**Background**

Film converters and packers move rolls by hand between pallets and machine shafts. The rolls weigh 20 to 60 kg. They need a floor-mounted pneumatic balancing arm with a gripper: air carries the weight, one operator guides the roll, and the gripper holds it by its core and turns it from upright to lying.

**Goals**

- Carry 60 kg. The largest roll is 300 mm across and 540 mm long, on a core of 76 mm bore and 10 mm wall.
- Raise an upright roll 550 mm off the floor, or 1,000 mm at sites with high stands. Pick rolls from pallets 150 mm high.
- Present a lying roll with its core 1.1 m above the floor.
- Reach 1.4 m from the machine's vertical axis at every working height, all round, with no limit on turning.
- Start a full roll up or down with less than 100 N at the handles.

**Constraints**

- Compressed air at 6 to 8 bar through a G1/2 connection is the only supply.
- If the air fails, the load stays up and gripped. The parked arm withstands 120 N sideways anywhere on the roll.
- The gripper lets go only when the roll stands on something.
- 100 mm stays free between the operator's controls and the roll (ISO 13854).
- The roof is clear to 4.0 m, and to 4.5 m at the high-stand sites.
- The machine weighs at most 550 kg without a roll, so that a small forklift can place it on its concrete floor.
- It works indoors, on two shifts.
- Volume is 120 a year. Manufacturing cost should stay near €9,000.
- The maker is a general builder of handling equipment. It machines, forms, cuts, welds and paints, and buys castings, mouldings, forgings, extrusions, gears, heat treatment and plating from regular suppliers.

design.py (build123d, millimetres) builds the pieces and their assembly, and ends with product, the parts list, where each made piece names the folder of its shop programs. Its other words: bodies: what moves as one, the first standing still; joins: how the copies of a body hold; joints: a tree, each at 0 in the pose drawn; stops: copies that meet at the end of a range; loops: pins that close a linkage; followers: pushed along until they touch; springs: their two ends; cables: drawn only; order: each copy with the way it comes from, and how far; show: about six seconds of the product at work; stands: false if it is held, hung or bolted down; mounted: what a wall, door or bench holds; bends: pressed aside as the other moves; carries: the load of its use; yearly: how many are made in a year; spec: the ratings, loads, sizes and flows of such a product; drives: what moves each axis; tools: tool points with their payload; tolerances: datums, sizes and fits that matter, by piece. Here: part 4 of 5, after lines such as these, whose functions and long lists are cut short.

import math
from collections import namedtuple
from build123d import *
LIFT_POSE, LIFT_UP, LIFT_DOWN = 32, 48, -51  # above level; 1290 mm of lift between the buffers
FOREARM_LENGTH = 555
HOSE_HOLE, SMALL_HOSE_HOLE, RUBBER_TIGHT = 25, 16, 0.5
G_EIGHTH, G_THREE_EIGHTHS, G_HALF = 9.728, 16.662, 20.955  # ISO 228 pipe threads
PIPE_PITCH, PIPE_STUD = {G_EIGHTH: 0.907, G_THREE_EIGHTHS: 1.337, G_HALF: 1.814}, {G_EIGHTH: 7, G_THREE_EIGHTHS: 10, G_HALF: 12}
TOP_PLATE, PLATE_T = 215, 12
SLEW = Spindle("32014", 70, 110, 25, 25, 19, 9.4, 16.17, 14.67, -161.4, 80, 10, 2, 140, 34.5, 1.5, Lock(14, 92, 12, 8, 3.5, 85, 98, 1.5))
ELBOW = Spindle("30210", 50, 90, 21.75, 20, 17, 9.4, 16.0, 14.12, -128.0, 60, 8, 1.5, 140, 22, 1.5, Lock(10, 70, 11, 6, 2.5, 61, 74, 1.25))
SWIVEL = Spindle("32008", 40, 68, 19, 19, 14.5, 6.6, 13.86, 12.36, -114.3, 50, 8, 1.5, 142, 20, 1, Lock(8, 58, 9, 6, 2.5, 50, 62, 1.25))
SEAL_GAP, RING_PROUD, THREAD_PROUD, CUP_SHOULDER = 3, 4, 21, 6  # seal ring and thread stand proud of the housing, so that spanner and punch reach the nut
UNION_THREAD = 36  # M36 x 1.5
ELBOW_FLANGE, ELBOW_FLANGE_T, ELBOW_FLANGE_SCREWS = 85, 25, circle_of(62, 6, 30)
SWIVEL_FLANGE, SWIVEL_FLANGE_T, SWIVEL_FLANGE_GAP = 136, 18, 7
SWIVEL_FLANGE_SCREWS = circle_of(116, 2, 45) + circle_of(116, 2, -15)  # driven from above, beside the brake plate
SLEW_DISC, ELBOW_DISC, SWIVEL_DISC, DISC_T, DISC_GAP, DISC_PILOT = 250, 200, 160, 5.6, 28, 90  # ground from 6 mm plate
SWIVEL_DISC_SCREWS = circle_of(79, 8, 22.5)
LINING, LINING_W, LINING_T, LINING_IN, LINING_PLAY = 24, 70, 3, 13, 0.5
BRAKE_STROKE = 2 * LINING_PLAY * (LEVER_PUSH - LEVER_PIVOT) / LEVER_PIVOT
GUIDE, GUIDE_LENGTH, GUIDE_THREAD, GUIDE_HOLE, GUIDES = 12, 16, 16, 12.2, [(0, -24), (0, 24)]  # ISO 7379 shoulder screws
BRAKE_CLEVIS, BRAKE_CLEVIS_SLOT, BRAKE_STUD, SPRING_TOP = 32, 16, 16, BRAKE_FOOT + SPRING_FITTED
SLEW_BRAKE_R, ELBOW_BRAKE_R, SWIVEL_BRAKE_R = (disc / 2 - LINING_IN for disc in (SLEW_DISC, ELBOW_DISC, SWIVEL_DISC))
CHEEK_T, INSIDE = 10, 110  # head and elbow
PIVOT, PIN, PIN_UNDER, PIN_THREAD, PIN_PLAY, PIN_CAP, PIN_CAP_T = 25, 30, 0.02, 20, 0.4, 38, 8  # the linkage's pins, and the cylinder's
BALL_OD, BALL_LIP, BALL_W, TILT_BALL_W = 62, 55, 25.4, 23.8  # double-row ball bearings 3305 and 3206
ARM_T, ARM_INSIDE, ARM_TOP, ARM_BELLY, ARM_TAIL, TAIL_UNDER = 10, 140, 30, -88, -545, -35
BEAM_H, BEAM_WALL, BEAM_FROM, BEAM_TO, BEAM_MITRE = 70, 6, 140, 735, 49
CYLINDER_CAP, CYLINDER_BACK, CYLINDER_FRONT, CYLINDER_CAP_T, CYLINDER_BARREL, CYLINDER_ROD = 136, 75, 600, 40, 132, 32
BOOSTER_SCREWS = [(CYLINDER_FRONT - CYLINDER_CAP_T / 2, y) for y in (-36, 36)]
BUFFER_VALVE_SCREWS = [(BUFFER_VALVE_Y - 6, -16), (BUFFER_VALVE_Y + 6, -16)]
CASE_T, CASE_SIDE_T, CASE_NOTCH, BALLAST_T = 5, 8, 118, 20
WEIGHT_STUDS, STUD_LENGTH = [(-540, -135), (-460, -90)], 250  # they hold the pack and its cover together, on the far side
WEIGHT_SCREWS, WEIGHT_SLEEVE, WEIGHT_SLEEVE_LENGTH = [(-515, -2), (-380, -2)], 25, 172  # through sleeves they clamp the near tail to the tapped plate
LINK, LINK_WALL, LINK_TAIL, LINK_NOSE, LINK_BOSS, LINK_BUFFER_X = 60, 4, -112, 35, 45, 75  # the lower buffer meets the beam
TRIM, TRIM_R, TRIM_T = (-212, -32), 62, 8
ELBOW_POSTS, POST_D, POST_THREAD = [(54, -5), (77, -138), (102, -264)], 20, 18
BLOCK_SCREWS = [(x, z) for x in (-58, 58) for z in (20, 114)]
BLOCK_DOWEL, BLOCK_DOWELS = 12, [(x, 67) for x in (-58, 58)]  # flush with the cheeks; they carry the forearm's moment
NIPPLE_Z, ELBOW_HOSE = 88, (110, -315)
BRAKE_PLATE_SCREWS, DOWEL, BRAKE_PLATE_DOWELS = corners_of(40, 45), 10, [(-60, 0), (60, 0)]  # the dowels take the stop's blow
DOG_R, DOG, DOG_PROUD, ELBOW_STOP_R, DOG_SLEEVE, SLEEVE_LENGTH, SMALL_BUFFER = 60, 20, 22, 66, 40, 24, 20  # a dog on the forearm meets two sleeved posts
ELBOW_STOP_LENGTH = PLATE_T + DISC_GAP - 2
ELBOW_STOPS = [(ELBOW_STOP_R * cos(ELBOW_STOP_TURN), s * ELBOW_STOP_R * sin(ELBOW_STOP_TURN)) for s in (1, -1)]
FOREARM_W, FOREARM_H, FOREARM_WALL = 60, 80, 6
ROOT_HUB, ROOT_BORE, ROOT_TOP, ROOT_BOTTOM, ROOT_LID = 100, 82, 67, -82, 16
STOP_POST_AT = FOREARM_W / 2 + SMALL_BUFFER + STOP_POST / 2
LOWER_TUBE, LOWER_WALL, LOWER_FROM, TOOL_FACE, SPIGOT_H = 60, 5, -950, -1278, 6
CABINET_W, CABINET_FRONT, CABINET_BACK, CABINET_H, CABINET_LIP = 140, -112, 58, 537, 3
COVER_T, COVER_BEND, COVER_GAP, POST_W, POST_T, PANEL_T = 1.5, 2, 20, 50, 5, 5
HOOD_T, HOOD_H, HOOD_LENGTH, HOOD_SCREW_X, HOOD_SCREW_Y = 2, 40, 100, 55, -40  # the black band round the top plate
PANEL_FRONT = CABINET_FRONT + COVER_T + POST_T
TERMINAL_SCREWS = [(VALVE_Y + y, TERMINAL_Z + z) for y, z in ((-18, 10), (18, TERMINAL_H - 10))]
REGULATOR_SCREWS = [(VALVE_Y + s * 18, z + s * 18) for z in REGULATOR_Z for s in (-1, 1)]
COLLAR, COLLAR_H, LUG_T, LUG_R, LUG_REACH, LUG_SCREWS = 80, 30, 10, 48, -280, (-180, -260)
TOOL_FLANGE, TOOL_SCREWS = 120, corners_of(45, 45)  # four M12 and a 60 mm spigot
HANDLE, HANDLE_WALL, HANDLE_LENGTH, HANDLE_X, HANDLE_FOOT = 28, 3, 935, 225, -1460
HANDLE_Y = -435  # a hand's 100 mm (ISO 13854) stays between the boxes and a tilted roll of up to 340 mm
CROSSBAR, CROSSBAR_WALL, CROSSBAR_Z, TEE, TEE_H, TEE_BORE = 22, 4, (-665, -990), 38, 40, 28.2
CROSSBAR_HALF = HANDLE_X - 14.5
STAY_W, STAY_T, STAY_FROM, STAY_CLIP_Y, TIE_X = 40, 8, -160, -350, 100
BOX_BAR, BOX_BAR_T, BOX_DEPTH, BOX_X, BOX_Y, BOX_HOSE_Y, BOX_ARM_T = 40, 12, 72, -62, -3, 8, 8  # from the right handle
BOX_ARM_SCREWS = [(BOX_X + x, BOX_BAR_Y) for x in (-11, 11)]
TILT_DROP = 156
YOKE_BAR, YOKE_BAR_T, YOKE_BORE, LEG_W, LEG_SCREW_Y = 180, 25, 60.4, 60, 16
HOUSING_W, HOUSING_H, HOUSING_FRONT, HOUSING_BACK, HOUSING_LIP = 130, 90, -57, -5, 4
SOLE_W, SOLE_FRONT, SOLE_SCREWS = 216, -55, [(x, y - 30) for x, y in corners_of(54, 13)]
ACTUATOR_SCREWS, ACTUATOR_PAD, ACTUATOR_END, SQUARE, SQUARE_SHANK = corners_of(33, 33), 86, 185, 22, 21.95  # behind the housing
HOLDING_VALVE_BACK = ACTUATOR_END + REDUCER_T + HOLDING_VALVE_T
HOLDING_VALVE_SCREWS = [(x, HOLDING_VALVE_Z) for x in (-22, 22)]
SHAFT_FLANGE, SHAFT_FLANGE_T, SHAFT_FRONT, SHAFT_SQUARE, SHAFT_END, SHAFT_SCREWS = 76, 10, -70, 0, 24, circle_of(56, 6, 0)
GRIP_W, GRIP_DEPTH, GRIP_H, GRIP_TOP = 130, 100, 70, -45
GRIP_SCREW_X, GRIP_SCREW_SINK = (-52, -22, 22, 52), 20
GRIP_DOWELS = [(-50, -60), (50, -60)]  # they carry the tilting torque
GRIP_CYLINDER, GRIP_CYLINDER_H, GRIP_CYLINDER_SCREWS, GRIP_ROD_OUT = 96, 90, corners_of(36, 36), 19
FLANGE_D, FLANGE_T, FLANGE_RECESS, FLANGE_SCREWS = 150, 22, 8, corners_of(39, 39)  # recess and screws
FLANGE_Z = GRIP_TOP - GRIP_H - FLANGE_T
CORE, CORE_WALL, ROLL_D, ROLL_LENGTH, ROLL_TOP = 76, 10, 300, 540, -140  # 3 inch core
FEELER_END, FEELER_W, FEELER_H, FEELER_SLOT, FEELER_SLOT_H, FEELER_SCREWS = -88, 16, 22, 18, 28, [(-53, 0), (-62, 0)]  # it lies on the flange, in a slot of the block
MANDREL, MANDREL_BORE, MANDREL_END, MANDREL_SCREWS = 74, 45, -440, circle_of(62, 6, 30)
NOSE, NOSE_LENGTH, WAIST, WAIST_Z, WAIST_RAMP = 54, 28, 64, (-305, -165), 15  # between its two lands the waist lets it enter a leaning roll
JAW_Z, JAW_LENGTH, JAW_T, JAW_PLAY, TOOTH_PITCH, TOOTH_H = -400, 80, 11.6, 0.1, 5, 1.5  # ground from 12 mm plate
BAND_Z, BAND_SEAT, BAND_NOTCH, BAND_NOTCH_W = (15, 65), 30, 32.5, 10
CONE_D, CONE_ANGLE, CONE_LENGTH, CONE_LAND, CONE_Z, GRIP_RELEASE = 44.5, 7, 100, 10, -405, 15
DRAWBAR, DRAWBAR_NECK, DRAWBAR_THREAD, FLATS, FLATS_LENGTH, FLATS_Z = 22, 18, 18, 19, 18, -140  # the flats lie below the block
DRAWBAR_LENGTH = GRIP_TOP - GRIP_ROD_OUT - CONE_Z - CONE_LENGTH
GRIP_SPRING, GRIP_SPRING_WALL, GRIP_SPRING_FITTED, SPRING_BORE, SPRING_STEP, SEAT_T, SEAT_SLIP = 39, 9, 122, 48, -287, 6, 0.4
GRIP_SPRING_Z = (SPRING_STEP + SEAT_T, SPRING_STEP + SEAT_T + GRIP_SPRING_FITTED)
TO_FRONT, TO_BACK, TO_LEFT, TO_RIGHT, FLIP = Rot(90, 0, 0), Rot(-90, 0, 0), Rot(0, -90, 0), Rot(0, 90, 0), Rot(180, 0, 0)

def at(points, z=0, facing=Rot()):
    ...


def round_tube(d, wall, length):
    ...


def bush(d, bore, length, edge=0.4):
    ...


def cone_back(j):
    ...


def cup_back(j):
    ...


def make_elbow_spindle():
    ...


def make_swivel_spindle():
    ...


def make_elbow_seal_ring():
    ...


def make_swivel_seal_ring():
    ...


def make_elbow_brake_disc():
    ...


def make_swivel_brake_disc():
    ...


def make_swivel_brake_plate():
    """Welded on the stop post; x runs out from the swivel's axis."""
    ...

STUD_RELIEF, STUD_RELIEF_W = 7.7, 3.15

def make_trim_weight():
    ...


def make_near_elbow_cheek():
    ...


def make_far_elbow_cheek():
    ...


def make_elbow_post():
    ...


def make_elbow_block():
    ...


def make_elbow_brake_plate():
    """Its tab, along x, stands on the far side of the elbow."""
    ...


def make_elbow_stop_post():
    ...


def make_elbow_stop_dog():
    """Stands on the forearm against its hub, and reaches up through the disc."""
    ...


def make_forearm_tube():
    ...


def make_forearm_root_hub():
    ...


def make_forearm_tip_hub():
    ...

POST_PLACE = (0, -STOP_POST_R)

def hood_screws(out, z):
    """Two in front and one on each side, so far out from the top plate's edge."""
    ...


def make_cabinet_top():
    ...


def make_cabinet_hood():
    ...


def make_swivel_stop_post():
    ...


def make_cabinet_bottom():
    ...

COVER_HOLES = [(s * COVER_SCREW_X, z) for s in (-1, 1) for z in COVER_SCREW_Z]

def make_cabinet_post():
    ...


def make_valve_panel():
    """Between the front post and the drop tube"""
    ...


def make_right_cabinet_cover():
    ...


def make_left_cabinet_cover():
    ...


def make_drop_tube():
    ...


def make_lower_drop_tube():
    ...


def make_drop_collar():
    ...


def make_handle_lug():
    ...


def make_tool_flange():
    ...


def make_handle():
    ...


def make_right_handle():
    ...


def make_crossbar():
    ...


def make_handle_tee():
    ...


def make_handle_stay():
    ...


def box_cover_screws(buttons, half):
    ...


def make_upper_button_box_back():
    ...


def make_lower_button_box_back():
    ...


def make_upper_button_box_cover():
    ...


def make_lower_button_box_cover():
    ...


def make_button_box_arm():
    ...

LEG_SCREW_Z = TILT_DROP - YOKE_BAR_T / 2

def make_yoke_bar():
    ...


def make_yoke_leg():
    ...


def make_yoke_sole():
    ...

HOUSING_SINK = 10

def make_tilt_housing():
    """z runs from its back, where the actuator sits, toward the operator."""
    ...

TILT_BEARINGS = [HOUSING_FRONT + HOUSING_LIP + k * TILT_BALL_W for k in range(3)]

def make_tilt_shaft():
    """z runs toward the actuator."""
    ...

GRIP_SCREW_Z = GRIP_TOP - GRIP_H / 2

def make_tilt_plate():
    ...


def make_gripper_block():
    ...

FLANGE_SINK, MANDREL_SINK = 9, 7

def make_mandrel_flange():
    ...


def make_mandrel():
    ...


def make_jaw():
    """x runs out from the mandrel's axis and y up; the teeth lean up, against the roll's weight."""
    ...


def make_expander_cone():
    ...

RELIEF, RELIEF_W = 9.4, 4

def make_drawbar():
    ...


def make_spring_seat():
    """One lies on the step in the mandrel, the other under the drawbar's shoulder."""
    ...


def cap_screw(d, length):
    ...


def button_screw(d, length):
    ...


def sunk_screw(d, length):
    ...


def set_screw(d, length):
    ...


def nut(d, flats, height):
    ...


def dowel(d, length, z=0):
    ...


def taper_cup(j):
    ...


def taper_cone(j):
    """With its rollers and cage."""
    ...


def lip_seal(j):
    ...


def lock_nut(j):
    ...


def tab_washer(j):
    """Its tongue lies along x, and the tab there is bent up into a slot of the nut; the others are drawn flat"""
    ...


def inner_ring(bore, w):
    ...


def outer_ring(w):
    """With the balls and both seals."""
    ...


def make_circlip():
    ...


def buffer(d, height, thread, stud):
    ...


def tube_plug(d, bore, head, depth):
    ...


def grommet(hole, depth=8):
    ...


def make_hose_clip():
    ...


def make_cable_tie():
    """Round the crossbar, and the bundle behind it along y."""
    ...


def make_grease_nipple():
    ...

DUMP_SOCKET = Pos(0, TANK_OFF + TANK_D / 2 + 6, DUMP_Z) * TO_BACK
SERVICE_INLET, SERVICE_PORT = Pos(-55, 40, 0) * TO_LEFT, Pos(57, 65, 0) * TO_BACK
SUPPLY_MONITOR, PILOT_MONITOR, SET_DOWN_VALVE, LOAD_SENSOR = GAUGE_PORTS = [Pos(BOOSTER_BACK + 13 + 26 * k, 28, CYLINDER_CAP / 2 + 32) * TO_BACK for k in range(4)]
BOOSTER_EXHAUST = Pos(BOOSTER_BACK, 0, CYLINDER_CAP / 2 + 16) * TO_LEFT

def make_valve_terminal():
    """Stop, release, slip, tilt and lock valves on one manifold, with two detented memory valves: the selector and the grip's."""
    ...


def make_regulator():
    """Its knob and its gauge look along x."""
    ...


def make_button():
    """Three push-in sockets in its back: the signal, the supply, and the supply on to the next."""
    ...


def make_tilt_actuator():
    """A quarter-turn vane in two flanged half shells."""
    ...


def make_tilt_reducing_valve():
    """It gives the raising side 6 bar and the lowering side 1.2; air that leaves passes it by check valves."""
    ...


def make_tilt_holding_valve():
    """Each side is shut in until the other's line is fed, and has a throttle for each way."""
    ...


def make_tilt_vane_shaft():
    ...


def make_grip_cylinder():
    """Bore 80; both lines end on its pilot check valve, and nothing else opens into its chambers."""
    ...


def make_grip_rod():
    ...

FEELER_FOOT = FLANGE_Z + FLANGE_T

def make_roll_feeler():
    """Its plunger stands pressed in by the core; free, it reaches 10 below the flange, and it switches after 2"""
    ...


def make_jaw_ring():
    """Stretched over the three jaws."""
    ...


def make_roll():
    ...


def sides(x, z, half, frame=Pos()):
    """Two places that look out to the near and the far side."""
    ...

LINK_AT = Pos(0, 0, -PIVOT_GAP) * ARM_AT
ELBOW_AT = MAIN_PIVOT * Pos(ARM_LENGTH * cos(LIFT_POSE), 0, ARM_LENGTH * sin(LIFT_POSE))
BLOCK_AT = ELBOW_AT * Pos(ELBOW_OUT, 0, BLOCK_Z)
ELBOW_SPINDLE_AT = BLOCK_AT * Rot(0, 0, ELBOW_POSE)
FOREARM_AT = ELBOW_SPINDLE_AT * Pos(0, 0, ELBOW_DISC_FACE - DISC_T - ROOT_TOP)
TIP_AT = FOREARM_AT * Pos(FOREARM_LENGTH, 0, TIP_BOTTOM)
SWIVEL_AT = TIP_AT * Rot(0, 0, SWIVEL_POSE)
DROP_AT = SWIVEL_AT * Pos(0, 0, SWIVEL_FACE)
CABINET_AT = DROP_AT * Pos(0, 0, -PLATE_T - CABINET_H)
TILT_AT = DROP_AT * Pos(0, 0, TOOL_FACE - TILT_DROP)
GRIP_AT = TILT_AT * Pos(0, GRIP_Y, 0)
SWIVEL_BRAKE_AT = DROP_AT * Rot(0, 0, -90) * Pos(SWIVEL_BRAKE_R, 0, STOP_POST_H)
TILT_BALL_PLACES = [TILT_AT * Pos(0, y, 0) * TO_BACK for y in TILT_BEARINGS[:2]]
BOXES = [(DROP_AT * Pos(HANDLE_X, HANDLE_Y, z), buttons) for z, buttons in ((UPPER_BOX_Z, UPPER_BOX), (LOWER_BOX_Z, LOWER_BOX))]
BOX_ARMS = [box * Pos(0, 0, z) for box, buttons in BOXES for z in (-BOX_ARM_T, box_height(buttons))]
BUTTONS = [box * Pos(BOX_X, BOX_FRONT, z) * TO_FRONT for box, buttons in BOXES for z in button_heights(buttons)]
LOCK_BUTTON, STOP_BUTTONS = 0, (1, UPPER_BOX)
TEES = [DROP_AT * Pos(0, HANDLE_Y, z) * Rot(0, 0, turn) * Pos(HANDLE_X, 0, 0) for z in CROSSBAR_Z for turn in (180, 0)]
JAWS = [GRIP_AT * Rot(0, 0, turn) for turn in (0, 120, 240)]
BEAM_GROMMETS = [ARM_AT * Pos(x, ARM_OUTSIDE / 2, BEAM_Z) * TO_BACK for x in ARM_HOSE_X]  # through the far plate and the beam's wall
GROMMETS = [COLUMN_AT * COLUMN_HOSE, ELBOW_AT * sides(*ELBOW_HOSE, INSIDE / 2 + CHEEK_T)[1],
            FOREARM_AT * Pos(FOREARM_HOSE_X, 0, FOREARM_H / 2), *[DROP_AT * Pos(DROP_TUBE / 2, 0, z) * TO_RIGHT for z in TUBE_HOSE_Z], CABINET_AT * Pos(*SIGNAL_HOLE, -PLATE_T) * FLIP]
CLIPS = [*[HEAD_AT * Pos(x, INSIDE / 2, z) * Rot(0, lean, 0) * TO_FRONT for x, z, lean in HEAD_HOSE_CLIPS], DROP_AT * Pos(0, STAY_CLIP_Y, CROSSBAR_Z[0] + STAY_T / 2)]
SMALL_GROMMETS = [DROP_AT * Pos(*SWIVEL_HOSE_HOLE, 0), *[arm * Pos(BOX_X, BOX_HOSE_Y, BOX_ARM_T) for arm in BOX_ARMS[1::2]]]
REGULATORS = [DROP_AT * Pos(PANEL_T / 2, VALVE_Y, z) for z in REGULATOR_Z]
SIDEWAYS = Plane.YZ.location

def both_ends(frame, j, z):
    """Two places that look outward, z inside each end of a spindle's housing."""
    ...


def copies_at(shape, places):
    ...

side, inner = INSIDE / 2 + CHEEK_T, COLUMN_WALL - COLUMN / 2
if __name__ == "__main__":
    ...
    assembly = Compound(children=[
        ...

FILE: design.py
        *copies_at(make_trim_weight(), [LINK_AT * Pos(0, y, 0) * TO_FRONT for y in (-LINK / 2, LINK / 2 + TRIM_T)]),  # Trim weight
        ELBOW_AT * Pos(0, -INSIDE / 2, 0) * TO_FRONT * make_near_elbow_cheek(),  # Near elbow cheek-1
        ELBOW_AT * Pos(0, side, 0) * TO_FRONT * make_far_elbow_cheek(),  # Far elbow cheek-1
        *copies_at(make_elbow_post(), [ELBOW_AT * Pos(x, 0, z) * TO_FRONT for x, z in ELBOW_POSTS]),  # Elbow post
        *copies_at(button_screw(8, 25), [s for x, z in ELBOW_POSTS for s in sides(x, z, side, ELBOW_AT)]),  # Elbow post screw
        BLOCK_AT * make_elbow_block(),  # Elbow block-1
        *copies_at(button_screw(10, 30), [s for x, z in BLOCK_SCREWS for s in sides(x, z, side, BLOCK_AT)]),  # Elbow block screw
        *copies_at(dowel(BLOCK_DOWEL, 30), [s for x, z in BLOCK_DOWELS for s in sides(x, z, side - 30, BLOCK_AT)]),  # Elbow block dowel
        BLOCK_AT * Pos(0, -INSIDE / 2, NIPPLE_Z) * TO_FRONT * make_grease_nipple(),  # Grease nipple-1
        *copies_at(taper_cup(ELBOW), both_ends(BLOCK_AT, ELBOW, cup_back(ELBOW))),  # Elbow bearing cup
        *copies_at(taper_cone(ELBOW), both_ends(BLOCK_AT, ELBOW, cup_back(ELBOW))),  # Elbow bearing cone
        *copies_at(lip_seal(ELBOW), [place * FLIP for place in both_ends(BLOCK_AT, ELBOW, 0)]),  # Elbow seal
        BLOCK_AT * Rot(0, 0, 90) * Pos(0, 0, -PLATE_T) * make_elbow_brake_plate(),  # Elbow brake plate-1
        *copies_at(button_screw(6, 25), [BLOCK_AT * place for place in at(BRAKE_PLATE_SCREWS, -PLATE_T, FLIP)]),  # Brake plate screw
        *copies_at(dowel(DOWEL, 24), [BLOCK_AT * place for place in at(BRAKE_PLATE_DOWELS, -PLATE_T)]),  # Brake plate dowel
        *copies_at(buffer(25, SMALL_BUFFER, 6, 8), sides(FOREARM_LENGTH - STOP_POST_AT, 0, FOREARM_W / 2, FOREARM_AT)),  # Swivel buffer
        ELBOW_SPINDLE_AT * make_elbow_spindle(),  # Elbow spindle-1
        BLOCK_AT * Pos(0, 0, ELBOW.length - cone_back(ELBOW)) * make_elbow_seal_ring(),  # Elbow seal ring-1
        ELBOW_SPINDLE_AT * Pos(0, 0, ELBOW.length + RING_PROUD) * tab_washer(ELBOW),  # Elbow tab washer-1
        ELBOW_SPINDLE_AT * Pos(0, 0, ELBOW.length + RING_PROUD + ELBOW.lock.thickness) * lock_nut(ELBOW),  # Elbow lock nut-1
        FOREARM_AT * Pos(0, 0, ROOT_TOP) * make_elbow_brake_disc(),  # Elbow brake disc-1
        FOREARM_AT * Pos(DOG_R, 0, FOREARM_H / 2) * make_elbow_stop_dog(),  # Elbow stop dog-1
        *copies_at(make_elbow_stop_post(), [BLOCK_AT * place for place in at(ELBOW_STOPS, -ELBOW_STOP_LENGTH)]),  # Elbow stop post
        *copies_at(bush(DOG_SLEEVE, DOG - RUBBER_TIGHT, SLEEVE_LENGTH), [BLOCK_AT * place for place in at(ELBOW_STOPS, -ELBOW_STOP_LENGTH)]),  # Elbow buffer
        FOREARM_AT * make_forearm_root_hub(),  # Forearm root hub-1
        *copies_at(cap_screw(10, 35), [FOREARM_AT * place for place in at(ELBOW_FLANGE_SCREWS, ROOT_TOP - ROOT_LID, FLIP)]),  # Forearm screw
        FOREARM_AT * Pos(0, 0, ROOT_BOTTOM) * FLIP * tube_plug(ROOT_HUB + 4, ROOT_BORE, 6, 16),  # Hub plug-1
        FOREARM_AT * make_forearm_tube(),  # Forearm tube-1
        TIP_AT * make_forearm_tip_hub(),  # Forearm tip hub-1
        *copies_at(taper_cup(SWIVEL), both_ends(TIP_AT, SWIVEL, cup_back(SWIVEL))),  # Swivel bearing cup
        *copies_at(taper_cone(SWIVEL), both_ends(TIP_AT, SWIVEL, cup_back(SWIVEL))),  # Swivel bearing cone
        *copies_at(lip_seal(SWIVEL), [place * FLIP for place in both_ends(TIP_AT, SWIVEL, 0)]),  # Swivel seal
        SWIVEL_AT * make_swivel_spindle(),  # Swivel spindle-1
        TIP_AT * Pos(0, 0, SWIVEL.length - cone_back(SWIVEL)) * make_swivel_seal_ring(),  # Swivel seal ring-1
        SWIVEL_AT * Pos(0, 0, SWIVEL.length + RING_PROUD) * tab_washer(SWIVEL),  # Swivel tab washer-1
        SWIVEL_AT * Pos(0, 0, SWIVEL.length + RING_PROUD + SWIVEL.lock.thickness) * lock_nut(SWIVEL),  # Swivel lock nut-1
        TIP_AT * Pos(0, 0, SWIVEL.length) * make_swivel_brake_disc(),  # Swivel brake disc-1
        *copies_at(cap_screw(5, 12), [TIP_AT * place for place in at(SWIVEL_DISC_SCREWS, SWIVEL.length + DISC_T)]),  # Swivel disc screw
        DROP_AT * Pos(0, 0, -PLATE_T) * make_cabinet_top(),  # Cabinet top-1
        *copies_at(cap_screw(10, 30), [DROP_AT * place for place in at(SWIVEL_FLANGE_SCREWS, SWIVEL_FLANGE_T)]),  # Drop arm screw
        DROP_AT * Pos(*POST_PLACE, -PLATE_T) * make_swivel_stop_post(),  # Swivel stop post-1
        SWIVEL_BRAKE_AT * Pos(-SWIVEL_BRAKE_R, 0, -PLATE_T) * make_swivel_brake_plate(),  # Swivel brake plate-1
        DROP_AT * make_drop_tube(),  # Drop tube-1
        CABINET_AT * Pos(0, 0, -PLATE_T) * make_cabinet_bottom(),  # Cabinet bottom-1
        *copies_at(make_cabinet_post(), [CABINET_AT * Pos(0, y, 0) * TO_FRONT for y in (PANEL_FRONT, CABINET_BACK - COVER_T)]),  # Cabinet post
        DROP_AT * Pos(-PANEL_T / 2, 0, 0) * SIDEWAYS * make_valve_panel(),  # Valve panel-1
        DROP_AT * make_valve_terminal(),  # Valve terminal-1
        *copies_at(make_regulator(), REGULATORS),  # Precision regulator
        *copies_at(cap_screw(5, 50), [DROP_AT * Pos(PANEL_T / 2 + 45, y, z) * TO_RIGHT for y, z in TERMINAL_SCREWS + REGULATOR_SCREWS]),  # Valve screw
        CABINET_AT * Pos(0, 0, CABINET_H / 2) * make_right_cabinet_cover(),  # Right cabinet cover-1
        CABINET_AT * Pos(0, 0, CABINET_H / 2) * Rot(0, 180, 0) * make_left_cabinet_cover(),  # Left cabinet cover-1
        *copies_at(button_screw(4, 8), [CABINET_AT * Pos(x, y, z) * facing for y, facing in ((CABINET_FRONT, TO_FRONT), (CABINET_BACK, TO_BACK)) for x, z in COVER_HOLES]),  # Cabinet screw
        DROP_AT * Pos(0, 0, -PLATE_T / 2) * make_cabinet_hood(),  # Cabinet hood-1
        *copies_at(button_screw(6, 10), [DROP_AT * place for place in hood_screws(HOOD_T, -PLATE_T / 2)]),  # Hood screw
        *copies_at(make_drop_collar(), [CABINET_AT * Pos(0, 0, -PLATE_T - COLLAR_H), *[DROP_AT * Pos(0, 0, z - STAY_T / 2 - LUG_T - COLLAR_H) for z in CROSSBAR_Z]]),  # Drop collar
        *copies_at(make_handle_lug(), [DROP_AT * Pos(0, 0, z - STAY_T / 2 - LUG_T) for z in CROSSBAR_Z]),  # Handle lug
        DROP_AT * Pos(0, 0, TOOL_FACE - SPIGOT_H) * make_lower_drop_tube(),  # Lower drop tube-1
        DROP_AT * Pos(0, 0, TOOL_FACE) * make_tool_flange(),  # Tool flange-1
        *copies_at(make_handle_stay(), [DROP_AT * Pos(0, 0, z - STAY_T / 2) for z in CROSSBAR_Z]),  # Handle stay
        *copies_at(cap_screw(8, 16), [DROP_AT * Pos(0, y, z + STAY_T / 2) for z in CROSSBAR_Z for y in LUG_SCREWS]),  # Stay screw
        *copies_at(make_crossbar(), [DROP_AT * Pos(-CROSSBAR_HALF, HANDLE_Y, z) * TO_RIGHT for z in CROSSBAR_Z]),  # Crossbar
        *copies_at(make_handle_tee(), TEES),  # Handle tee
        *copies_at(set_screw(5, 5), [tee * Pos(HANDLE / 2 + 5, 0, 0) * TO_RIGHT for tee in TEES]),  # Tee set screw
        DROP_AT * Pos(-HANDLE_X, HANDLE_Y, HANDLE_FOOT) * make_handle(),  # Handle-1
        DROP_AT * Pos(HANDLE_X, HANDLE_Y, HANDLE_FOOT) * make_right_handle(),  # Right handle-1
        *copies_at(tube_plug(HANDLE, HANDLE - 2 * HANDLE_WALL, 4, 13), [DROP_AT * Pos(x, HANDLE_Y, HANDLE_FOOT) * end for x in (-HANDLE_X, HANDLE_X) for end in (FLIP, Pos(0, 0, HANDLE_LENGTH))]),  # Handle plug
        BOXES[0][0] * make_upper_button_box_back(),  # Upper button box back-1
        BOXES[1][0] * make_lower_button_box_back(),  # Lower button box back-1
        BOXES[0][0] * make_upper_button_box_cover(),  # Upper button box cover-1
        BOXES[1][0] * make_lower_button_box_cover(),  # Lower button box cover-1
        *copies_at(button_screw(4, 8), [box * place for box, buttons in BOXES for place in box_cover_screws(buttons, BOX_BAR / 2 + COVER_T)]),  # Box cover screw
        *copies_at(make_button_box_arm(), BOX_ARMS),  # Button box arm
        *copies_at(button_screw(4, 16), [arm * place for k, arm in enumerate(BOX_ARMS) for place in (at(BOX_ARM_SCREWS, BOX_ARM_T) if k % 2 else at(BOX_ARM_SCREWS, 0, FLIP))]),  # Box arm screw
        *copies_at(set_screw(4, 6), [arm * Pos(HANDLE / 2 + 6, 0, BOX_ARM_T / 2) * TO_RIGHT for arm in BOX_ARMS]),  # Box set screw
        *copies_at(make_button(), [place for k, place in enumerate(BUTTONS) if k not in (LOCK_BUTTON, *STOP_BUTTONS)]),  # Push button valve
        BUTTONS[LOCK_BUTTON] * make_button(),  # Lock button valve-1
        *copies_at(make_button(), [BUTTONS[k] for k in STOP_BUTTONS]),  # Stop button valve
        *copies_at(nut(22, 26, 2.5), [place * Pos(0, 0, -COVER_T) * FLIP for place in BUTTONS]),  # Button nut
        TILT_AT * Pos(0, 0, TILT_DROP - YOKE_BAR_T) * make_yoke_bar(),  # Yoke bar-1
        *copies_at(cap_screw(12, 35), [DROP_AT * place for place in at(TOOL_SCREWS, TOOL_FACE + PLATE_T)]),  # Tool flange screw
        *copies_at(make_yoke_leg(), [TILT_AT * Pos(x, 0, 0) * SIDEWAYS for x in (-YOKE_BAR / 2 - PLATE_T, YOKE_BAR / 2)]),  # Yoke leg
        *copies_at(button_screw(10, 30), [TILT_AT * Pos(s * (YOKE_BAR / 2 + PLATE_T), y, LEG_SCREW_Z) * Rot(0, s * 90, 0) for s in (-1, 1) for y in (-LEG_SCREW_Y, LEG_SCREW_Y)]),  # Yoke leg screw
        TILT_AT * Pos(0, 0, -HOUSING_H / 2 - PLATE_T) * make_yoke_sole(),  # Yoke sole-1
        TILT_AT * Pos(0, HOUSING_BACK, 0) * TO_FRONT * make_tilt_housing(),  # Tilt housing-1
        *copies_at(button_screw(10, 30), [TILT_AT * place for place in at(SOLE_SCREWS, -HOUSING_H / 2 - PLATE_T, FLIP)]),  # Sole screw
        *copies_at(outer_ring(TILT_BALL_W), TILT_BALL_PLACES),  # Tilt bearing outer ring
        *copies_at(inner_ring(PIN, TILT_BALL_W), TILT_BALL_PLACES),  # Tilt bearing inner ring
        TILT_AT * TO_BACK * make_tilt_shaft(),  # Tilt shaft-1
        TILT_AT * TO_BACK * Pos(0, 0, TILT_BEARINGS[2]) * make_circlip(),  # Tilt circlip-1
        TILT_AT * make_tilt_actuator(),  # Tilt actuator body-1
        TILT_AT * make_tilt_vane_shaft(),  # Tilt actuator shaft-1
        *copies_at(cap_screw(8, 55), [TILT_AT * Pos(x, HOUSING_FRONT + HOUSING_SINK, z) * TO_FRONT for x, z in ACTUATOR_SCREWS]),  # Actuator screw
        TILT_AT * make_tilt_reducing_valve(),  # Tilt reducing valve-1
        TILT_AT * make_tilt_holding_valve(),  # Tilt holding valve-1
        *copies_at(cap_screw(5, 50), [TILT_AT * Pos(x, HOLDING_VALVE_BACK, z) * TO_BACK for x, z in HOLDING_VALVE_SCREWS]),  # Holding valve screw
        TILT_AT * Pos(0, SHAFT_FRONT, 0) * TO_FRONT * make_tilt_plate(),  # Tilt plate-1
        *copies_at(sunk_screw(8, 22), [TILT_AT * Pos(x, SHAFT_FRONT - PLATE_T, z) * TO_FRONT for x, z in SHAFT_SCREWS]),  # Tilt plate screw
        GRIP_AT * Pos(0, 0, GRIP_TOP - GRIP_H) * make_gripper_block(),  # Gripper block-1
        *copies_at(cap_screw(8, 90), [GRIP_AT * Pos(x, GRIP_SCREW_SINK - GRIP_DEPTH / 2, GRIP_SCREW_Z) * TO_FRONT for x in GRIP_SCREW_X]),  # Gripper block screw
        *copies_at(dowel(DOWEL, 24), [GRIP_AT * Pos(x, GRIP_DEPTH / 2 + PLATE_T, z) * TO_FRONT for x, z in GRIP_DOWELS]),  # Gripper dowel
        GRIP_AT * make_roll_feeler(),  # Roll feeler valve-1
        *copies_at(cap_screw(4, 30), [GRIP_AT * place for place in at(FEELER_SCREWS, FEELER_FOOT + FEELER_H)]),  # Feeler screw
        GRIP_AT * Pos(0, 0, GRIP_TOP) * make_grip_cylinder(),  # Grip cylinder-1
        GRIP_AT * Pos(0, 0, GRIP_TOP) * make_grip_rod(),  # Grip cylinder rod-1
        *copies_at(cap_screw(8, 100), [GRIP_AT * place for place in at(GRIP_CYLINDER_SCREWS, GRIP_TOP + GRIP_CYLINDER_H - 5)]),  # Grip cylinder screw
        GRIP_AT * Pos(0, 0, FLANGE_Z) * make_mandrel_flange(),  # Mandrel flange-1
        *copies_at(cap_screw(8, 30), [GRIP_AT * place for place in at(FLANGE_SCREWS, FLANGE_Z + FLANGE_SINK, FLIP)]),  # Mandrel flange screw
        GRIP_AT * make_mandrel(),  # Mandrel-1
        GRIP_AT * Pos(0, 0, MANDREL_END) * FLIP * tube_plug(NOSE, MANDREL_BORE, 8, 8),  # Mandrel plug-1
        *copies_at(cap_screw(6, 20), [GRIP_AT * place for place in at(MANDREL_SCREWS, FLANGE_Z + FLANGE_T - MANDREL_SINK)]),  # Mandrel screw
        GRIP_AT * Pos(0, 0, CONE_Z + CONE_LENGTH) * make_drawbar(),  # Drawbar-1
        *copies_at(make_spring_seat(), [GRIP_AT * Pos(0, 0, z) for z in (SPRING_STEP, GRIP_SPRING_Z[1])]),  # Spring seat
        GRIP_AT * Pos(0, 0, GRIP_SPRING_Z[0]) * round_tube(GRIP_SPRING, GRIP_SPRING_WALL, GRIP_SPRING_FITTED),  # Grip spring-1
        GRIP_AT * make_expander_cone(),  # Expander cone-1
        *copies_at(make_jaw(), [jaw * Pos(0, JAW_T / 2, JAW_Z) * TO_FRONT for jaw in JAWS]),  # Jaw
        *copies_at(make_jaw_ring(), [GRIP_AT * Pos(0, 0, JAW_Z + z) for z in BAND_Z]),  # Return ring
        *copies_at(grommet(HOSE_HOLE), GROMMETS),  # Hose grommet
        *copies_at(grommet(HOSE_HOLE, ARM_T + BEAM_WALL + 2), BEAM_GROMMETS),  # Beam grommet
        *copies_at(grommet(SMALL_HOSE_HOLE), SMALL_GROMMETS),  # Small grommet
        *copies_at(make_hose_clip(), CLIPS),  # Hose clip
        DROP_AT * Pos(TIE_X, HANDLE_Y, CROSSBAR_Z[0]) * TO_RIGHT * make_cable_tie(),  # Cable tie-1
        GRIP_AT * Pos(0, 0, ROLL_TOP - ROLL_LENGTH) * make_roll(),  # Roll-1
    ])


# ================================================================ Product
def n(name, *numbers):
    return [f"{name}-{k}" for k in numbers]


def upto(name, last, first=1):
    return n(name, *range(first, last + 1))


def one(*names):
    return [f"{name}-1" for name in names]


def point(frame, x=0, y=0, z=0):
    return [round(v, 3) for v in (frame * Pos(x, y, z)).position]


def way(frame, direction):
    return [round(v, 6) for v in ((frame * Pos(*direction)).position - frame.position).normalized()]


X, Y, Z, NX, NY, NZ = (1, 0, 0), (0, 1, 0), (0, 0, 1), (-1, 0, 0), (0, -1, 0), (0, 0, -1)
FLOOR = Pos()

# ---------------------------------------------------------------- Pieces
S235, S355, C45, CRMO = "mild steel S235", "structural steel S355", "steel C45", "alloy steel 42CrMo4"
STAINLESS, ALUMINIUM, ALUMINIUM_SHEET = "stainless steel 304", "aluminium 6061-T6", "aluminium 5052-H32"
WHITE, BLACK, GREY, YELLOW = "#d9d7dc paint", "#1d1d20 paint", "#4a4b50 paint", "#d8b820 paint"
MADE = {
    (S235, WHITE): ["Base plate", "Base rib", "Column sleeve", "Column tube", "Column nut bar", "Column hatch", "Tank pad", "Jack pad", "Column top plate", "Head lid",
                    "Counterweight side", "Counterweight top", "Counterweight floor", "Counterweight cover", "Trim weight", "Ballast plate", "Notched ballast plate", "Tapped ballast plate"],
    (S355, BLACK): ["Slew housing", "Elbow stop post", "Swivel stop post", "Swivel brake plate"],
    (S355, "blackened steel"): ["Brake lever", "Counterweight sleeve"],
    (S355, WHITE): ["Head floor", "Head cheek", "Front web", "Back web", "Brace web", "Stop web", "Pivot hub", "Bearing cap", "Near arm plate", "Far arm plate", "Arm boss", "Arm beam", "Arm saddle",
                    "Link tube", "Link boss", "Link buffer pad", "Near elbow cheek", "Far elbow cheek", "Elbow post", "Forearm root hub", "Forearm tube", "Forearm tip hub", "Elbow stop dog"],
    (CRMO, GREY): ["Slew spindle"],
    (CRMO, "blackened steel"): ["Elbow spindle", "Swivel spindle", "Tilt shaft", "Drawbar", "Mandrel"],
    (CRMO, "ground steel"): ["Pivot pin", "Link pin", "Rod pin", "Clevis pin"],
    ("case-hardening steel 16MnCr5", "ground steel"): ["Expander cone"],
    (C45, "ground steel"): ["Slew seal ring", "Elbow seal ring", "Swivel seal ring"],
    (C45, "blackened steel"): ["Slew brake disc", "Elbow brake disc", "Swivel brake disc", "Brake clevis", "Pin cap", "Inner spacer", "Rod sleeve", "Mandrel flange", "Spring seat", "Jaw"],
    (S235, BLACK): ["Head cap", "Elbow brake plate", "Cabinet top", "Cabinet hood", "Cabinet bottom", "Cabinet post", "Valve panel", "Button box arm"],
    (S235, GREY): ["Yoke leg", "Yoke sole", "Tilt plate"],
    (S235, "zinc steel"): ["Union fork", "Clevis base", "Clevis ear"],
    (S235, "#c9cbd2 paint"): ["Drop tube", "Lower drop tube", "Drop collar", "Handle lug", "Tool flange"],
    (ALUMINIUM, BLACK): ["Elbow block", "Brake body"],
    (ALUMINIUM, GREY): ["Tilt housing"],
    (ALUMINIUM, "#77787e paint"): ["Gripper block"],
    (ALUMINIUM, "aluminium"): ["Yoke bar", "Upper button box back", "Lower button box back"],
    (ALUMINIUM_SHEET, "aluminium"): ["Right cabinet cover", "Left cabinet cover", "Upper button box cover", "Lower button box cover"],
    (STAINLESS, "stainless steel"): ["Handle", "Right handle", "Crossbar", "Handle tee", "Handle stay"],
}
STANDARD = {
    "ISO4762 M4x30": ["Feeler screw", "Buffer valve screw"], "ISO4762 M5x12": ["Swivel disc screw"], "ISO4762 M5x50": ["Valve screw", "Holding valve screw"],
    "ISO4762 M6x10": ["Service unit screw", "Intensifier screw"], "ISO4762 M6x20": ["Booster screw", "Mandrel screw"], "ISO4762 M6x65": ["Brake cylinder screw"],
    "ISO4762 M8x12": ["Tank screw"], "ISO4762 M8x16": ["Stay screw"], "ISO4762 M8x20": ["Disc screw"], "ISO4762 M8x25": ["Slew housing screw"], "ISO4762 M8x30": ["Mandrel flange screw"],
    "ISO4762 M8x55": ["Actuator screw"], "ISO4762 M8x90": ["Gripper block screw"], "ISO4762 M8x100": ["Grip cylinder screw"],
    "ISO4762 M10x20": ["Sleeve screw"], "ISO4762 M10x30": ["Drop arm screw"], "ISO4762 M10x35": ["Forearm screw"],
    "ISO4762 M12x25": ["Clevis screw"], "ISO4762 M12x35": ["Tool flange screw"], "ISO4762 M12x45": ["Head screw"], "ISO4762 M16x200": ["Counterweight screw"],
    "ISO7380 M4x8": ["Cabinet screw", "Box cover screw"], "ISO7380 M4x10": ["Lid screw"], "ISO7380 M4x16": ["Box arm screw"], "ISO7380 M6x8": ["Hatch screw"], "ISO7380 M6x10": ["Hood screw"], "ISO7380 M6x12": ["Head cap screw", "Fork screw"], "ISO7380 M6x25": ["Bearing cap screw", "Brake plate screw"],
    "ISO7380 M6x16": ["Arm plate screw"], "ISO7380 M8x25": ["Elbow post screw"], "ISO7380 M10x30": ["Elbow block screw", "Yoke leg screw", "Sole screw"],
    "ISO10642 M8x22": ["Tilt plate screw"], "ISO10642 M10x25": ["Pin cap screw"], "ISO4026 M4x6": ["Box set screw"], "ISO4026 M5x5": ["Tee set screw"], "ISO4026 M10x16": ["Jack screw"],
    "ISO2338 8x30": ["Brake rod pin"], "ISO2338 10x24": ["Brake plate dowel", "Gripper dowel"], "ISO2338 10x70": ["Lever pin"], "ISO2338 12x24": ["Clevis dowel"], "ISO2338 12x30": ["Elbow block dowel"],
    "ROD M16x250": ["Counterweight stud"], "ISO7089 M16": ["Counterweight washer"], "ISO7040 M16": ["Counterweight nut"],
}


def thread(male, d, pitch, start, end):
    return {"male": male, "d": d, "pitch": pitch, "from": list(start), "to": list(end)}


def bought(name, material, finish, grams, *threads, **words):
    return {"bought": name, "material": material, "finish": finish, "grams": grams, **({"threads": list(threads)} if threads else {}), **words}


def stud(size):
    return thread(True, size, PIPE_PITCH[size], (0, 0, 0), (0, 0, -PIPE_STUD[size]))


def socket(size, place):
    return thread(False, size, PIPE_PITCH[size], point(place), point(place, z=-PIPE_STUD[size] - 2))


def spindle_parts(name, j, cup, cone, seal, ring, washer):
    bearing = f"taper roller bearing {j.bearing}, {j.bore} x {j.od} x {j.width}"
    return {f"{name} bearing cup": bought(bearing, "bearing steel 100Cr6", "ground steel", cup),
            f"{name} bearing cone": bought(bearing, "bearing steel 100Cr6", "ground steel", cone),
            f"{name} seal": bought(f"rotary shaft seal {j.land} x {j.od} x {j.seal}, type A, nbr", "rubber NBR", "black rubber", seal),
            f"{name} tab washer": bought(f"tab washer MB{j.lock.size}, DIN 5406, {j.bore} x {j.lock.tips} x {j.lock.thickness}", "steel", "zinc steel", washer),
            f"{name} lock nut": bought(f"bearing lock nut KM{j.lock.size}, DIN 981, M{j.bore}x{j.pitch}", "steel", "blackened steel", ring, thread(False, j.bore, j.pitch, (0, 0, 0), (0, 0, j.lock.height)))}


LIFT_CYLINDER = "low-friction tandem air cylinder, two pistons of bore 125, stroke 130, 10 bar, with transfer pipe, breathers and needle-bearing eyes"
BRAKE_CYLINDER_NAME = "compact air cylinder ISO 21287, 63 x 5, with a through rod, extended at the front and tapped M10"
GRIP_CYLINDER_NAME = "compact air cylinder 80 x 25, double acting, with pilot check valve"
ACTUATOR = "quarter-turn pneumatic vane actuator, 350 N m at 6 bar, with end stops"
UNION = "two-passage rotary air union M36x1.5, bores 8 and 2.5, 10 bar"
UPPER_BEARING = "sealed spherical roller bearing BS2-2205-2RS, 25 x 52 x 23"
PIVOT_BEARING = "double-row angular contact ball bearing 3305-2RS, 25 x 62 x 25.4"
TILT_BEARING = "double-row angular contact ball bearing 3206-2RS, 30 x 62 x 23.8"
BUTTON_THREAD = thread(True, 22, 1, (0, 0, 0), (0, 0, -10))
UNITS = {
    **spindle_parts("Slew", SLEW, 260, 560, 60, 240, 32), **spindle_parts("Elbow", ELBOW, 178, 362, 40, 150, 16), **spindle_parts("Swivel", SWIVEL, 89, 181, 22, 85, 12),
    "Upper bearing outer ring": bought(UPPER_BEARING, "bearing steel 100Cr6", "ground steel", 205),
    "Upper bearing inner ring": bought(UPPER_BEARING, "bearing steel 100Cr6", "ground steel", 55),
    "Pivot bearing outer ring": bought(PIVOT_BEARING, "bearing steel 100Cr6", "ground steel", 225),
    "Pivot bearing inner ring": bought(PIVOT_BEARING, "bearing steel 100Cr6", "ground steel", 125),
    "Tilt bearing outer ring": bought(TILT_BEARING, "bearing steel 100Cr6", "ground steel", 205),
    "Tilt bearing inner ring": bought(TILT_BEARING, "bearing steel 100Cr6", "ground steel", 85),
    "Tilt circlip": bought("shaft circlip DIN 471 30 x 1.5, groove 28.6 x 1.6", "spring steel", "blackened steel", 3, flexible=True),
    "Lift cylinder caps": bought(LIFT_CYLINDER, "aluminium", GREY, 6700, *[thread(False, 6, 1, (x, y, CYLINDER_CAP / 2), (x, y, CYLINDER_CAP / 2 - 14)) for x, y in BOOSTER_SCREWS],
                                 *[thread(False, 4, 0.7, (CYLINDER_FRONT, y, z), (CYLINDER_FRONT - 10, y, z)) for y, z in BUFFER_VALVE_SCREWS]),

    "Lift cylinder barrel": bought(LIFT_CYLINDER, "aluminium", "aluminium", 4000),
    "Lift cylinder rod": bought(LIFT_CYLINDER, "steel", "chrome", 6500),
    "Booster valve": bought("pilot-operated booster regulator G3/8, with a blocking valve that air holds open, a piped exhaust and G1/8 gauge ports", "aluminium", BLACK, 900,
                            *[socket(G_EIGHTH, port) for port in GAUGE_PORTS], socket(G_THREE_EIGHTHS, BOOSTER_EXHAUST)),
    "Descent throttle": bought("exhaust silencer G3/8 with a fixed 2.5 mm orifice", "brass", "brass", 45, stud(G_THREE_EIGHTHS)),
    "Supply monitor valve": bought("3/2 adjustable pressure valve G1/8, normally closed, open above 7.4 bar", "aluminium", BLACK, 60, stud(G_EIGHTH)),
    "Pilot monitor valve": bought("3/2 differential pressure valve G1/8, normally open, shut from 0.8 bar of difference", "aluminium", BLACK, 60, stud(G_EIGHTH)),
    "Set-down valve": bought("2/2 air-piloted poppet valve G1/8, normally closed, with a 1.3 mm orifice, silencer and manual override", "aluminium", BLACK, 60, stud(G_EIGHTH)),
    "Load-sensing valve": bought("3/2 adjustable pressure valve G1/8, normally open, shut above 2 bar", "aluminium", BLACK, 60, stud(G_EIGHTH)),
    "Buffer valve": bought("3/2 pneumatic plunger valve, normally open, with side ports, 10 mm stroke with 8 of overtravel", "aluminium", BLACK, 70),
    **{f"{name} brake cylinder": bought(BRAKE_CYLINDER_NAME, "aluminium", "aluminium", 600) for name in ("Slew", "Elbow", "Swivel")},
    "Brake cylinder rod": bought(BRAKE_CYLINDER_NAME, "steel", "chrome", 220, thread(False, 10, 1.5, (0, 0, SPRING_TOP), (0, 0, SPRING_TOP - BRAKE_STUD - 4))),
    "Brake spring": bought("die spring ISO 10243, medium load, 32 x 64, free length 64, 99 N/mm", "spring steel", "#27408b paint", 120),
    "Brake lining": bought("moulded brake lining 24 x 70 x 3", "friction lining", "#3a332e plastic", 10),
    "Brake guide screw": bought("shoulder screw 12 x 16, M10, ISO 7379, 12.9", "alloy steel 12.9", "blackened steel", 37, thread(True, 10, 1.5, (0, 0, -3), (0, 0, -GUIDE_THREAD))),
    "Floor anchor": bought("wedge anchor for concrete, 16 mm, with its nut and washer", "steel", "zinc steel", 120),
    "Rotary union rotor": bought(UNION, "steel", "stainless steel", 560, thread(True, UNION_THREAD, 1.5, (0, 0, 0), (0, 0, -16))),
    "Rotary union stator": bought(UNION, "aluminium", "aluminium", 480),
    "Pressure intensifier": bought("air-driven pressure intensifier 2:1, G3/8, 1000 l/min, set to 8 bar, with gauges and silencer", "aluminium", "aluminium", 3900),
    "Tilt reducing valve": bought("sandwich plate with two pressure reducing valves G1/8 and reverse-flow checks, set to 6 and 1.2 bar", "aluminium", BLACK, 170),
    "Tilt holding valve": bought("double pilot-operated check valve G1/8 with meter-in and meter-out throttles, flange mounted", "aluminium", BLACK, 180),
    "Roll feeler valve": bought("3/2 pneumatic plunger valve, M5 ports, 10 mm stroke with 8 of overtravel", "aluminium", BLACK, 70),
    "Air tank": bought("air receiver 6 litres, 11 bar, with gauge, safety valve and drain", "steel", WHITE, 5200, socket(G_HALF, DUMP_SOCKET)),
    "Dump valve": bought("2/2 air-piloted poppet valve G1/2, normally open, with silencer", "aluminium", GREY, 240, stud(G_HALF)),
    "Air service unit": bought("air service unit G1/2: lockable venting shut-off, branch, filter-regulator with gauge and drain, check valve", "aluminium", GREY, 1100, socket(G_HALF, SERVICE_INLET)),
    "Valve terminal": bought("air logic valve terminal, seven valves on one manifold, with a port for each button", "aluminium", "aluminium", 1280),
    "Precision regulator": bought("precision pressure regulator G1/8, 0.1 to 8 bar, with gauge", "aluminium", GREY, 320),
    "Push button valve": bought("3/2 pneumatic push button valve, 22 mm panel mount", "brass", "black plastic", 45, BUTTON_THREAD),
    "Lock button valve": bought("3/2 pneumatic maintained push-push button valve, 22 mm panel mount", "brass", "black plastic", 45, BUTTON_THREAD),
    "Stop button valve": bought("3/2 pneumatic latching stop button valve, 22 mm panel mount", "brass", "#c0281e plastic", 45, BUTTON_THREAD),
    "Button nut": bought("panel nut M22x1", "brass", "nickel", 4, thread(False, 22, 1, (0, 0, 0), (0, 0, 2.5))),
    "Tilt actuator body": bought(ACTUATOR, "aluminium", YELLOW, 5200, *[thread(False, 8, 1.25, (x, HOUSING_BACK, z), (x, HOUSING_BACK + 16, z)) for x, z in ACTUATOR_SCREWS],
                                 *[thread(False, 5, 0.8, (x, ACTUATOR_END, z), (x, ACTUATOR_END - 11, z)) for x, z in HOLDING_VALVE_SCREWS]),
    "Tilt actuator shaft": bought(ACTUATOR, "steel", "zinc steel", 1500),
    "Grip cylinder": bought(GRIP_CYLINDER_NAME, "aluminium", YELLOW, 1150),
    "Grip cylinder rod": bought(GRIP_CYLINDER_NAME, "steel", "chrome", 180, thread(False, 12, 1.75, (0, 0, -GRIP_ROD_OUT), (0, 0, DRAWBAR_THREAD + 4 - GRIP_ROD_OUT))),
    "Grip spring": bought("die spring ISO 10243, light load, 40 x 152, free length 152, 28 N/mm", "spring steel", "#2e7d46 paint", 360),
    "Return ring": bought("rubber ring 55 x 2.5 x 4, NBR", "rubber NBR", "black rubber", 3),
    "Lift buffer": bought("polyurethane stop buffer 40 x 20, 90 Shore A, stud M8 x 10", "TPU", "black rubber", 45, thread(True, 8, 1.25, (0, 0, 0), (0, 0, -10))),
    "Elbow buffer": bought("polyurethane buffer sleeve 40 x 24, 90 Shore A, for a 20 mm post", "TPU", "black rubber", 27),
    "Swivel buffer": bought("polyurethane stop buffer 25 x 20, 90 Shore A, stud M6 x 8", "TPU", "black rubber", 18, thread(True, 6, 1, (0, 0, 0), (0, 0, -8))),
    "Hose grommet": bought("push-in rubber grommet for a 25 mm hole, bore 22", "rubber NBR", "black rubber", 2),
    "Beam grommet": bought("push-in rubber grommet for a 25 mm hole, bore 22, 18 long", "rubber NBR", "black rubber", 4),
    "Small grommet": bought("push-in rubber grommet for a 16 mm hole, bore 13", "rubber NBR", "black rubber", 1),
    "Hose clip": bought("self-adhesive hose clip, opening 22 x 12.4", "PA6", "black plastic", 2),
    "Cable tie": bought("nylon cable tie 4.8 x 200", "PA6", "black plastic", 1, flexible=True),
    "Mandrel plug": bought("soft push-in buffer plug for a 45 mm bore", "TPE", "black plastic", 25),
    "Grease nipple": bought("straight cone-head greaser M6x1", "steel", "zinc steel", 3, thread(True, 6, 1, (0, 0, 0), (0, 0, -5.5))),
    "Hub plug": bought("soft push-in end plug for an 82 mm bore", "TPE", "black plastic", 60),
    "Handle plug": bought("soft push-in end plug for tube dia. 28 x 3", "TPE", "#c9cbd2 plastic", 5),
    "Roll": bought("roll of film on a 3 inch core, 300 x 540", "PET film", "#b8643c plastic", 48000, prop=True),
}
PIECES = {**{name: {"folder": name.lower().replace(" ", "_"), "material": material, "finish": finish} for (material, finish), names in MADE.items() for name in names},
          **{name: {"bought": size} for size, names in STANDARD.items() for name in names}, **UNITS}
PIECES["Hood screw"]["finish"] = "zinc steel"
PIECES["Drawbar"]["threads"] = [thread(True, 12, 1.75, (0, 0, -RELIEF_W), (0, 0, -DRAWBAR_THREAD)), thread(True, 12, 1.75, (0, 0, DRAWBAR_LENGTH + RELIEF_W), (0, 0, DRAWBAR_LENGTH + DRAWBAR_THREAD))]
PIECES["Tapped ballast plate"]["threads"] = [thread(False, 16, 2, (x, z, 0), (x, z, BALLAST_T)) for x, z in WEIGHT_STUDS + WEIGHT_SCREWS]
PIECES["Brake clevis"]["threads"] = [thread(True, 10, 1.5, (0, 0, SPRING_TOP - STUD_RELIEF_W), (0, 0, SPRING_TOP - BRAKE_STUD))]
PIECES["Expander cone"]["threads"] = [thread(False, 12, 1.75, (0, 0, CONE_Z + CONE_LENGTH), (0, 0, CONE_Z + CONE_LENGTH - DRAWBAR_THREAD - 4))]


# ---------------------------------------------------------------- Bodies and joins
def pin_ends(*pins):
    ends = [2 * k - side for k in pins for side in (1, 0)]
    return n("Pin cap", *ends) + n("Pin cap screw", *ends)


def turning(name):
    return upto(f"{name} bearing cone", 2) + one(f"{name} spindle", f"{name} seal ring", f"{name} tab washer", f"{name} lock nut")


def standing(name):
    return upto(f"{name} bearing cup", 2) + upto(f"{name} seal", 2)


LIFT_VALVES = one("Supply monitor valve", "Pilot monitor valve", "Set-down valve", "Load-sensing valve")
BRAKED = ((1, "slew"), (2, "elbow"), (3, "swivel"))
BODIES = {
    "column": one("Base plate"),
    "head": [*turning("Slew"), *one("Rotary union rotor", "Slew brake disc", "Head floor", "Front web", "Back web", "Stop web", "Lift buffer", "Head lid", "Head cap", "Pivot hub"), *upto("Disc screw", 4),
             *upto("Head screw", 8), *upto("Head cheek", 2), *upto("Brace web", 2), *upto("Lid screw", 4), *upto("Head cap screw", 2), *upto("Upper bearing outer ring", 2), *upto("Pivot bearing outer ring", 2), *upto("Bearing cap", 2), *upto("Bearing cap screw", 8), *upto("Hose clip", 2)],
    "arm": [*one("Near arm plate", "Far arm plate", "Arm beam", "Arm saddle", "Clevis base", "Clevis pin", "Tapped ballast plate", "Counterweight side", "Counterweight top", "Counterweight floor", "Counterweight cover"),
            *upto("Arm plate screw", 8), *upto("Clevis ear", 2), *upto("Clevis screw", 4), *upto("Pivot pin", 2), *pin_ends(1, 2, 6), *upto("Inner spacer", 2), *upto("Upper bearing inner ring", 4), *upto("Arm boss", 2), *upto("Clevis dowel", 2),
            *upto("Ballast plate", 6), *upto("Notched ballast plate", 3), *upto("Counterweight stud", 2), *upto("Counterweight washer", 2), *upto("Counterweight nut", 2),
            *upto("Counterweight sleeve", 2), *upto("Counterweight screw", 2), *upto("Beam grommet", 2)],
    "link": ["Link tube-1", "Link buffer pad-1", "Lift buffer-2", *upto("Link boss", 2), *upto("Trim weight", 2), *upto("Link pin", 2), *pin_ends(3, 4), *upto("Pivot bearing inner ring", 4)],
    "elbow": [*one("Near elbow cheek", "Far elbow cheek", "Elbow block", "Grease nipple", "Elbow brake plate", "Rod pin"), *standing("Elbow"), *upto("Elbow post", 3), *upto("Elbow post screw", 6), *upto("Elbow block screw", 8),
              *upto("Brake plate screw", 4), *upto("Elbow block dowel", 4), *upto("Elbow stop post", 2), *upto("Elbow buffer", 2), "Pivot hub-2", *n("Upper bearing outer ring", 3, 4), *n("Pivot bearing outer ring", 3, 4), *n("Bearing cap", 3, 4), *upto("Bearing cap screw", 16, 9), *pin_ends(5), *upto("Rod sleeve", 2),
              *upto("Brake plate dowel", 2), "Hose grommet-2"],
    "barrel": [*one("Lift cylinder caps", "Lift cylinder barrel", "Booster valve", "Descent throttle", "Buffer valve"), *upto("Booster screw", 2), *upto("Buffer valve screw", 2), *LIFT_VALVES],
    "rod": one("Lift cylinder rod"),
    "forearm": [*turning("Elbow"), *standing("Swivel"), *one("Elbow brake disc", "Elbow stop dog", "Forearm root hub", "Hub plug", "Forearm tube", "Forearm tip hub", "Swivel brake disc"),
                *upto("Forearm screw", 6), *upto("Swivel buffer", 2), *upto("Swivel disc screw", 8), "Hose grommet-3"],
    "drop arm": [*turning("Swivel"), *one("Cabinet top", "Cabinet hood", "Swivel stop post", "Swivel brake plate", "Drop tube", "Cabinet bottom", "Valve panel", "Valve terminal", "Right cabinet cover", "Left cabinet cover", "Lower drop tube", "Tool flange"),
                 *upto("Drop arm screw", 4), *upto("Cabinet post", 2), *upto("Precision regulator", 2), *upto("Valve screw", 6), *upto("Cabinet screw", 12), *upto("Hood screw", 4), *upto("Drop collar", 3), *upto("Handle lug", 2),
                 *upto("Handle stay", 2), *upto("Stay screw", 4), *upto("Crossbar", 2), *upto("Handle tee", 4), *upto("Tee set screw", 4), *one("Handle", "Right handle", "Cable tie"), *upto("Handle plug", 4), "Hose clip-3",
                 *one("Upper button box back", "Lower button box back", "Upper button box cover", "Lower button box cover"), *upto("Box cover screw", 8), *upto("Button box arm", 4), *upto("Box arm screw", 8),
                 *upto("Box set screw", 4), *upto("Push button valve", 4), "Lock button valve-1", *upto("Stop button valve", 2), *upto("Button nut", 7), *one("Yoke bar", "Yoke sole", "Tilt housing", "Tilt actuator body"),
                 *upto("Tool flange screw", 4), *upto("Yoke leg", 2), *upto("Yoke leg screw", 4), *upto("Sole screw", 4), *upto("Actuator screw", 4), *upto("Tilt bearing outer ring", 2),
                 *one("Tilt reducing valve", "Tilt holding valve"), *upto("Holding valve screw", 2), *upto("Small grommet", 3), *upto("Hose grommet", 7, 4)],
    "gripper": [*one("Tilt shaft", "Tilt circlip", "Tilt actuator shaft", "Tilt plate", "Gripper block", "Grip cylinder", "Mandrel flange", "Mandrel", "Mandrel plug", "Spring seat", "Grip spring", "Roll feeler valve", "Roll"), *upto("Tilt bearing inner ring", 2), *upto("Tilt plate screw", 6),
                *upto("Gripper block screw", 4), *upto("Grip cylinder screw", 4), *upto("Mandrel flange screw", 4), *upto("Mandrel screw", 6), *upto("Return ring", 2), *upto("Gripper dowel", 2), *upto("Feeler screw", 2)],
    "cone": [*one("Grip cylinder rod", "Drawbar", "Expander cone"), "Spring seat-2"],
    **{f"jaw {k}": n("Jaw", k) for k in (1, 2, 3)},
    **{f"{name} caliper": [f"Brake body-{k}", f"Brake lining-{2 * k - 1}", f"Lever pin-{k}", f"{name.title()} brake cylinder-1", f"Brake spring-{k}",
                           *n("Brake guide screw", 2 * k - 1, 2 * k), *upto("Brake cylinder screw", 4 * k, 4 * k - 3)] for k, name in BRAKED},
    **{f"{name} brake rod": [f"Brake cylinder rod-{k}", f"Brake clevis-{k}", f"Brake rod pin-{k}"] for k, name in BRAKED},
    **{f"{name} brake lever": [f"Brake lever-{k}", f"Brake lining-{2 * k}"] for k, name in BRAKED},
}


def each(how, these, those):
    return [[a, b, how] for a in these for b in those]


def pairs(how, these, those):
    return [[a, b, how] for a, b in zip(these, those)]


WEBS = [*one("Front web", "Back web", "Stop web"), *upto("Brace web", 2)]
# Welds are MAG fillets, and TIG on the stainless handle frame; the column's nut bars are plug-welded, and dressed flush.
# The drawbar and its cone, the brakes' clevises and guide screws, the pin cap screws, the jack screws and the counterweight's studs and screws are also set with thread lock
JOINS = [
    *each("weld", one("Base plate", "Column sleeve"), upto("Base rib", 8)), *pairs("weld", one("Base plate", "Column tube"), one("Column sleeve", "Column top plate")),
    *each("weld", one("Column tube"), upto("Column nut bar", 2)), *each("weld", one("Column sleeve"), upto("Tank pad", 2) + upto("Jack pad", 2)),
    *each("weld", upto("Head cheek", 2), ["Head floor-1", *WEBS]),
    *each("weld", one("Near arm plate", "Far arm plate"), one("Arm saddle", "Arm beam")), *each("weld", one("Near arm plate"), upto("Arm boss", 2)), *each("weld", one("Clevis base"), upto("Clevis ear", 2)),
    *each("weld", one("Counterweight side"), one("Counterweight top", "Counterweight floor", "Tapped ballast plate")), ["Counterweight top-1", "Counterweight floor-1", "weld"],
    *each("weld", one("Link tube"), upto("Link boss", 2) + upto("Trim weight", 2) + one("Link buffer pad")), *each("weld", one("Forearm tube"), one("Forearm root hub", "Forearm tip hub")),
    *each("weld", one("Forearm tube", "Forearm root hub"), one("Elbow stop dog")), *each("weld", one("Elbow brake plate"), upto("Elbow stop post", 2)),
    *each("weld", one("Drop tube"), [*one("Cabinet top", "Cabinet bottom", "Valve panel", "Lower drop tube"), *upto("Drop collar", 3), *upto("Handle lug", 2)]),
    *each("weld", one("Cabinet top", "Cabinet bottom"), upto("Cabinet post", 2)),
    *pairs("weld", one("Cabinet top", "Swivel brake plate", "Cabinet post", "Lower drop tube"), one("Swivel stop post", "Swivel stop post", "Valve panel", "Tool flange")),
    *pairs("weld", n("Crossbar", 1, 1, 2, 2), upto("Handle tee", 4)), *pairs("weld", upto("Crossbar", 2), upto("Handle stay", 2)), *each("weld", one("Yoke sole"), upto("Yoke leg", 2)),
    *each("press", one("Slew housing"), standing("Slew")), *each("press", one("Elbow block"), standing("Elbow")), *each("press", one("Forearm tip hub"), standing("Swivel")),
    *[[f"{name} spindle-1", f"{name} bearing cone-1", "press"] for name in ("Slew", "Elbow", "Swivel")],
    *pairs("press", n("Pivot hub", 1, 1, 2, 2), upto("Upper bearing outer ring", 4)), *each("press", one("Tilt housing"), upto("Tilt bearing outer ring", 2)),
    *pairs("press", upto("Brake body", 3), upto("Lever pin", 3)), *pairs("press", upto("Brake clevis", 3), upto("Brake rod pin", 3)),
    *each("press", one("Arm saddle"), upto("Clevis dowel", 2)), *each("press", one("Gripper block"), upto("Gripper dowel", 2)), ["Mandrel-1", "Mandrel plug-1", "press"],
    *each("press", one("Elbow block"), upto("Elbow block dowel", 4) + upto("Brake plate dowel", 2)), *pairs("press", upto("Elbow stop post", 2), upto("Elbow buffer", 2)), ["Forearm root hub-1", "Hub plug-1", "press"],
    *pairs("press", one("Handle", "Handle", "Right handle", "Right handle"), upto("Handle plug", 4)), ["Cable tie-1", "Crossbar-1", "tie"],
    *pairs("press", one("Column tube", "Far elbow cheek", "Forearm tube", "Drop tube", "Drop tube", "Drop tube", "Cabinet bottom"), upto("Hose grommet", 7)), *each("press", one("Far arm plate"), upto("Beam grommet", 2)),
    *pairs("press", one("Cabinet top") + n("Button box arm", 2, 4), upto("Small grommet", 3)),
    *pairs("glue", [f"Brake {piece}-{k}" for k in (1, 2, 3) for piece in ("body", "lever")], upto("Brake lining", 6)), *pairs("glue", ["Head cheek-2", "Head cheek-2", "Handle stay-1"], upto("Hose clip", 3)),
]


# ---------------------------------------------------------------- Joints
def joint(name, kind, on, moves, frame, axis, limits=None, offset=(0, 0, 0), **words):
    return {"name": name, "type": kind, "on": on, "moves": moves, "at": point(frame, *offset), "axis": way(frame, axis), **({"range": limits} if limits else {}), **words}


def released(*names):
    """These brakes are off, and their calipers have floated clear."""
    return {axis: value for name in names for axis, value in ((f"{name} brake", -BRAKE_STROKE), (f"{name} caliper", -LINING_PLAY))}


LIFT_RANGE = [LIFT_DOWN - LIFT_POSE, LIFT_UP - LIFT_POSE]
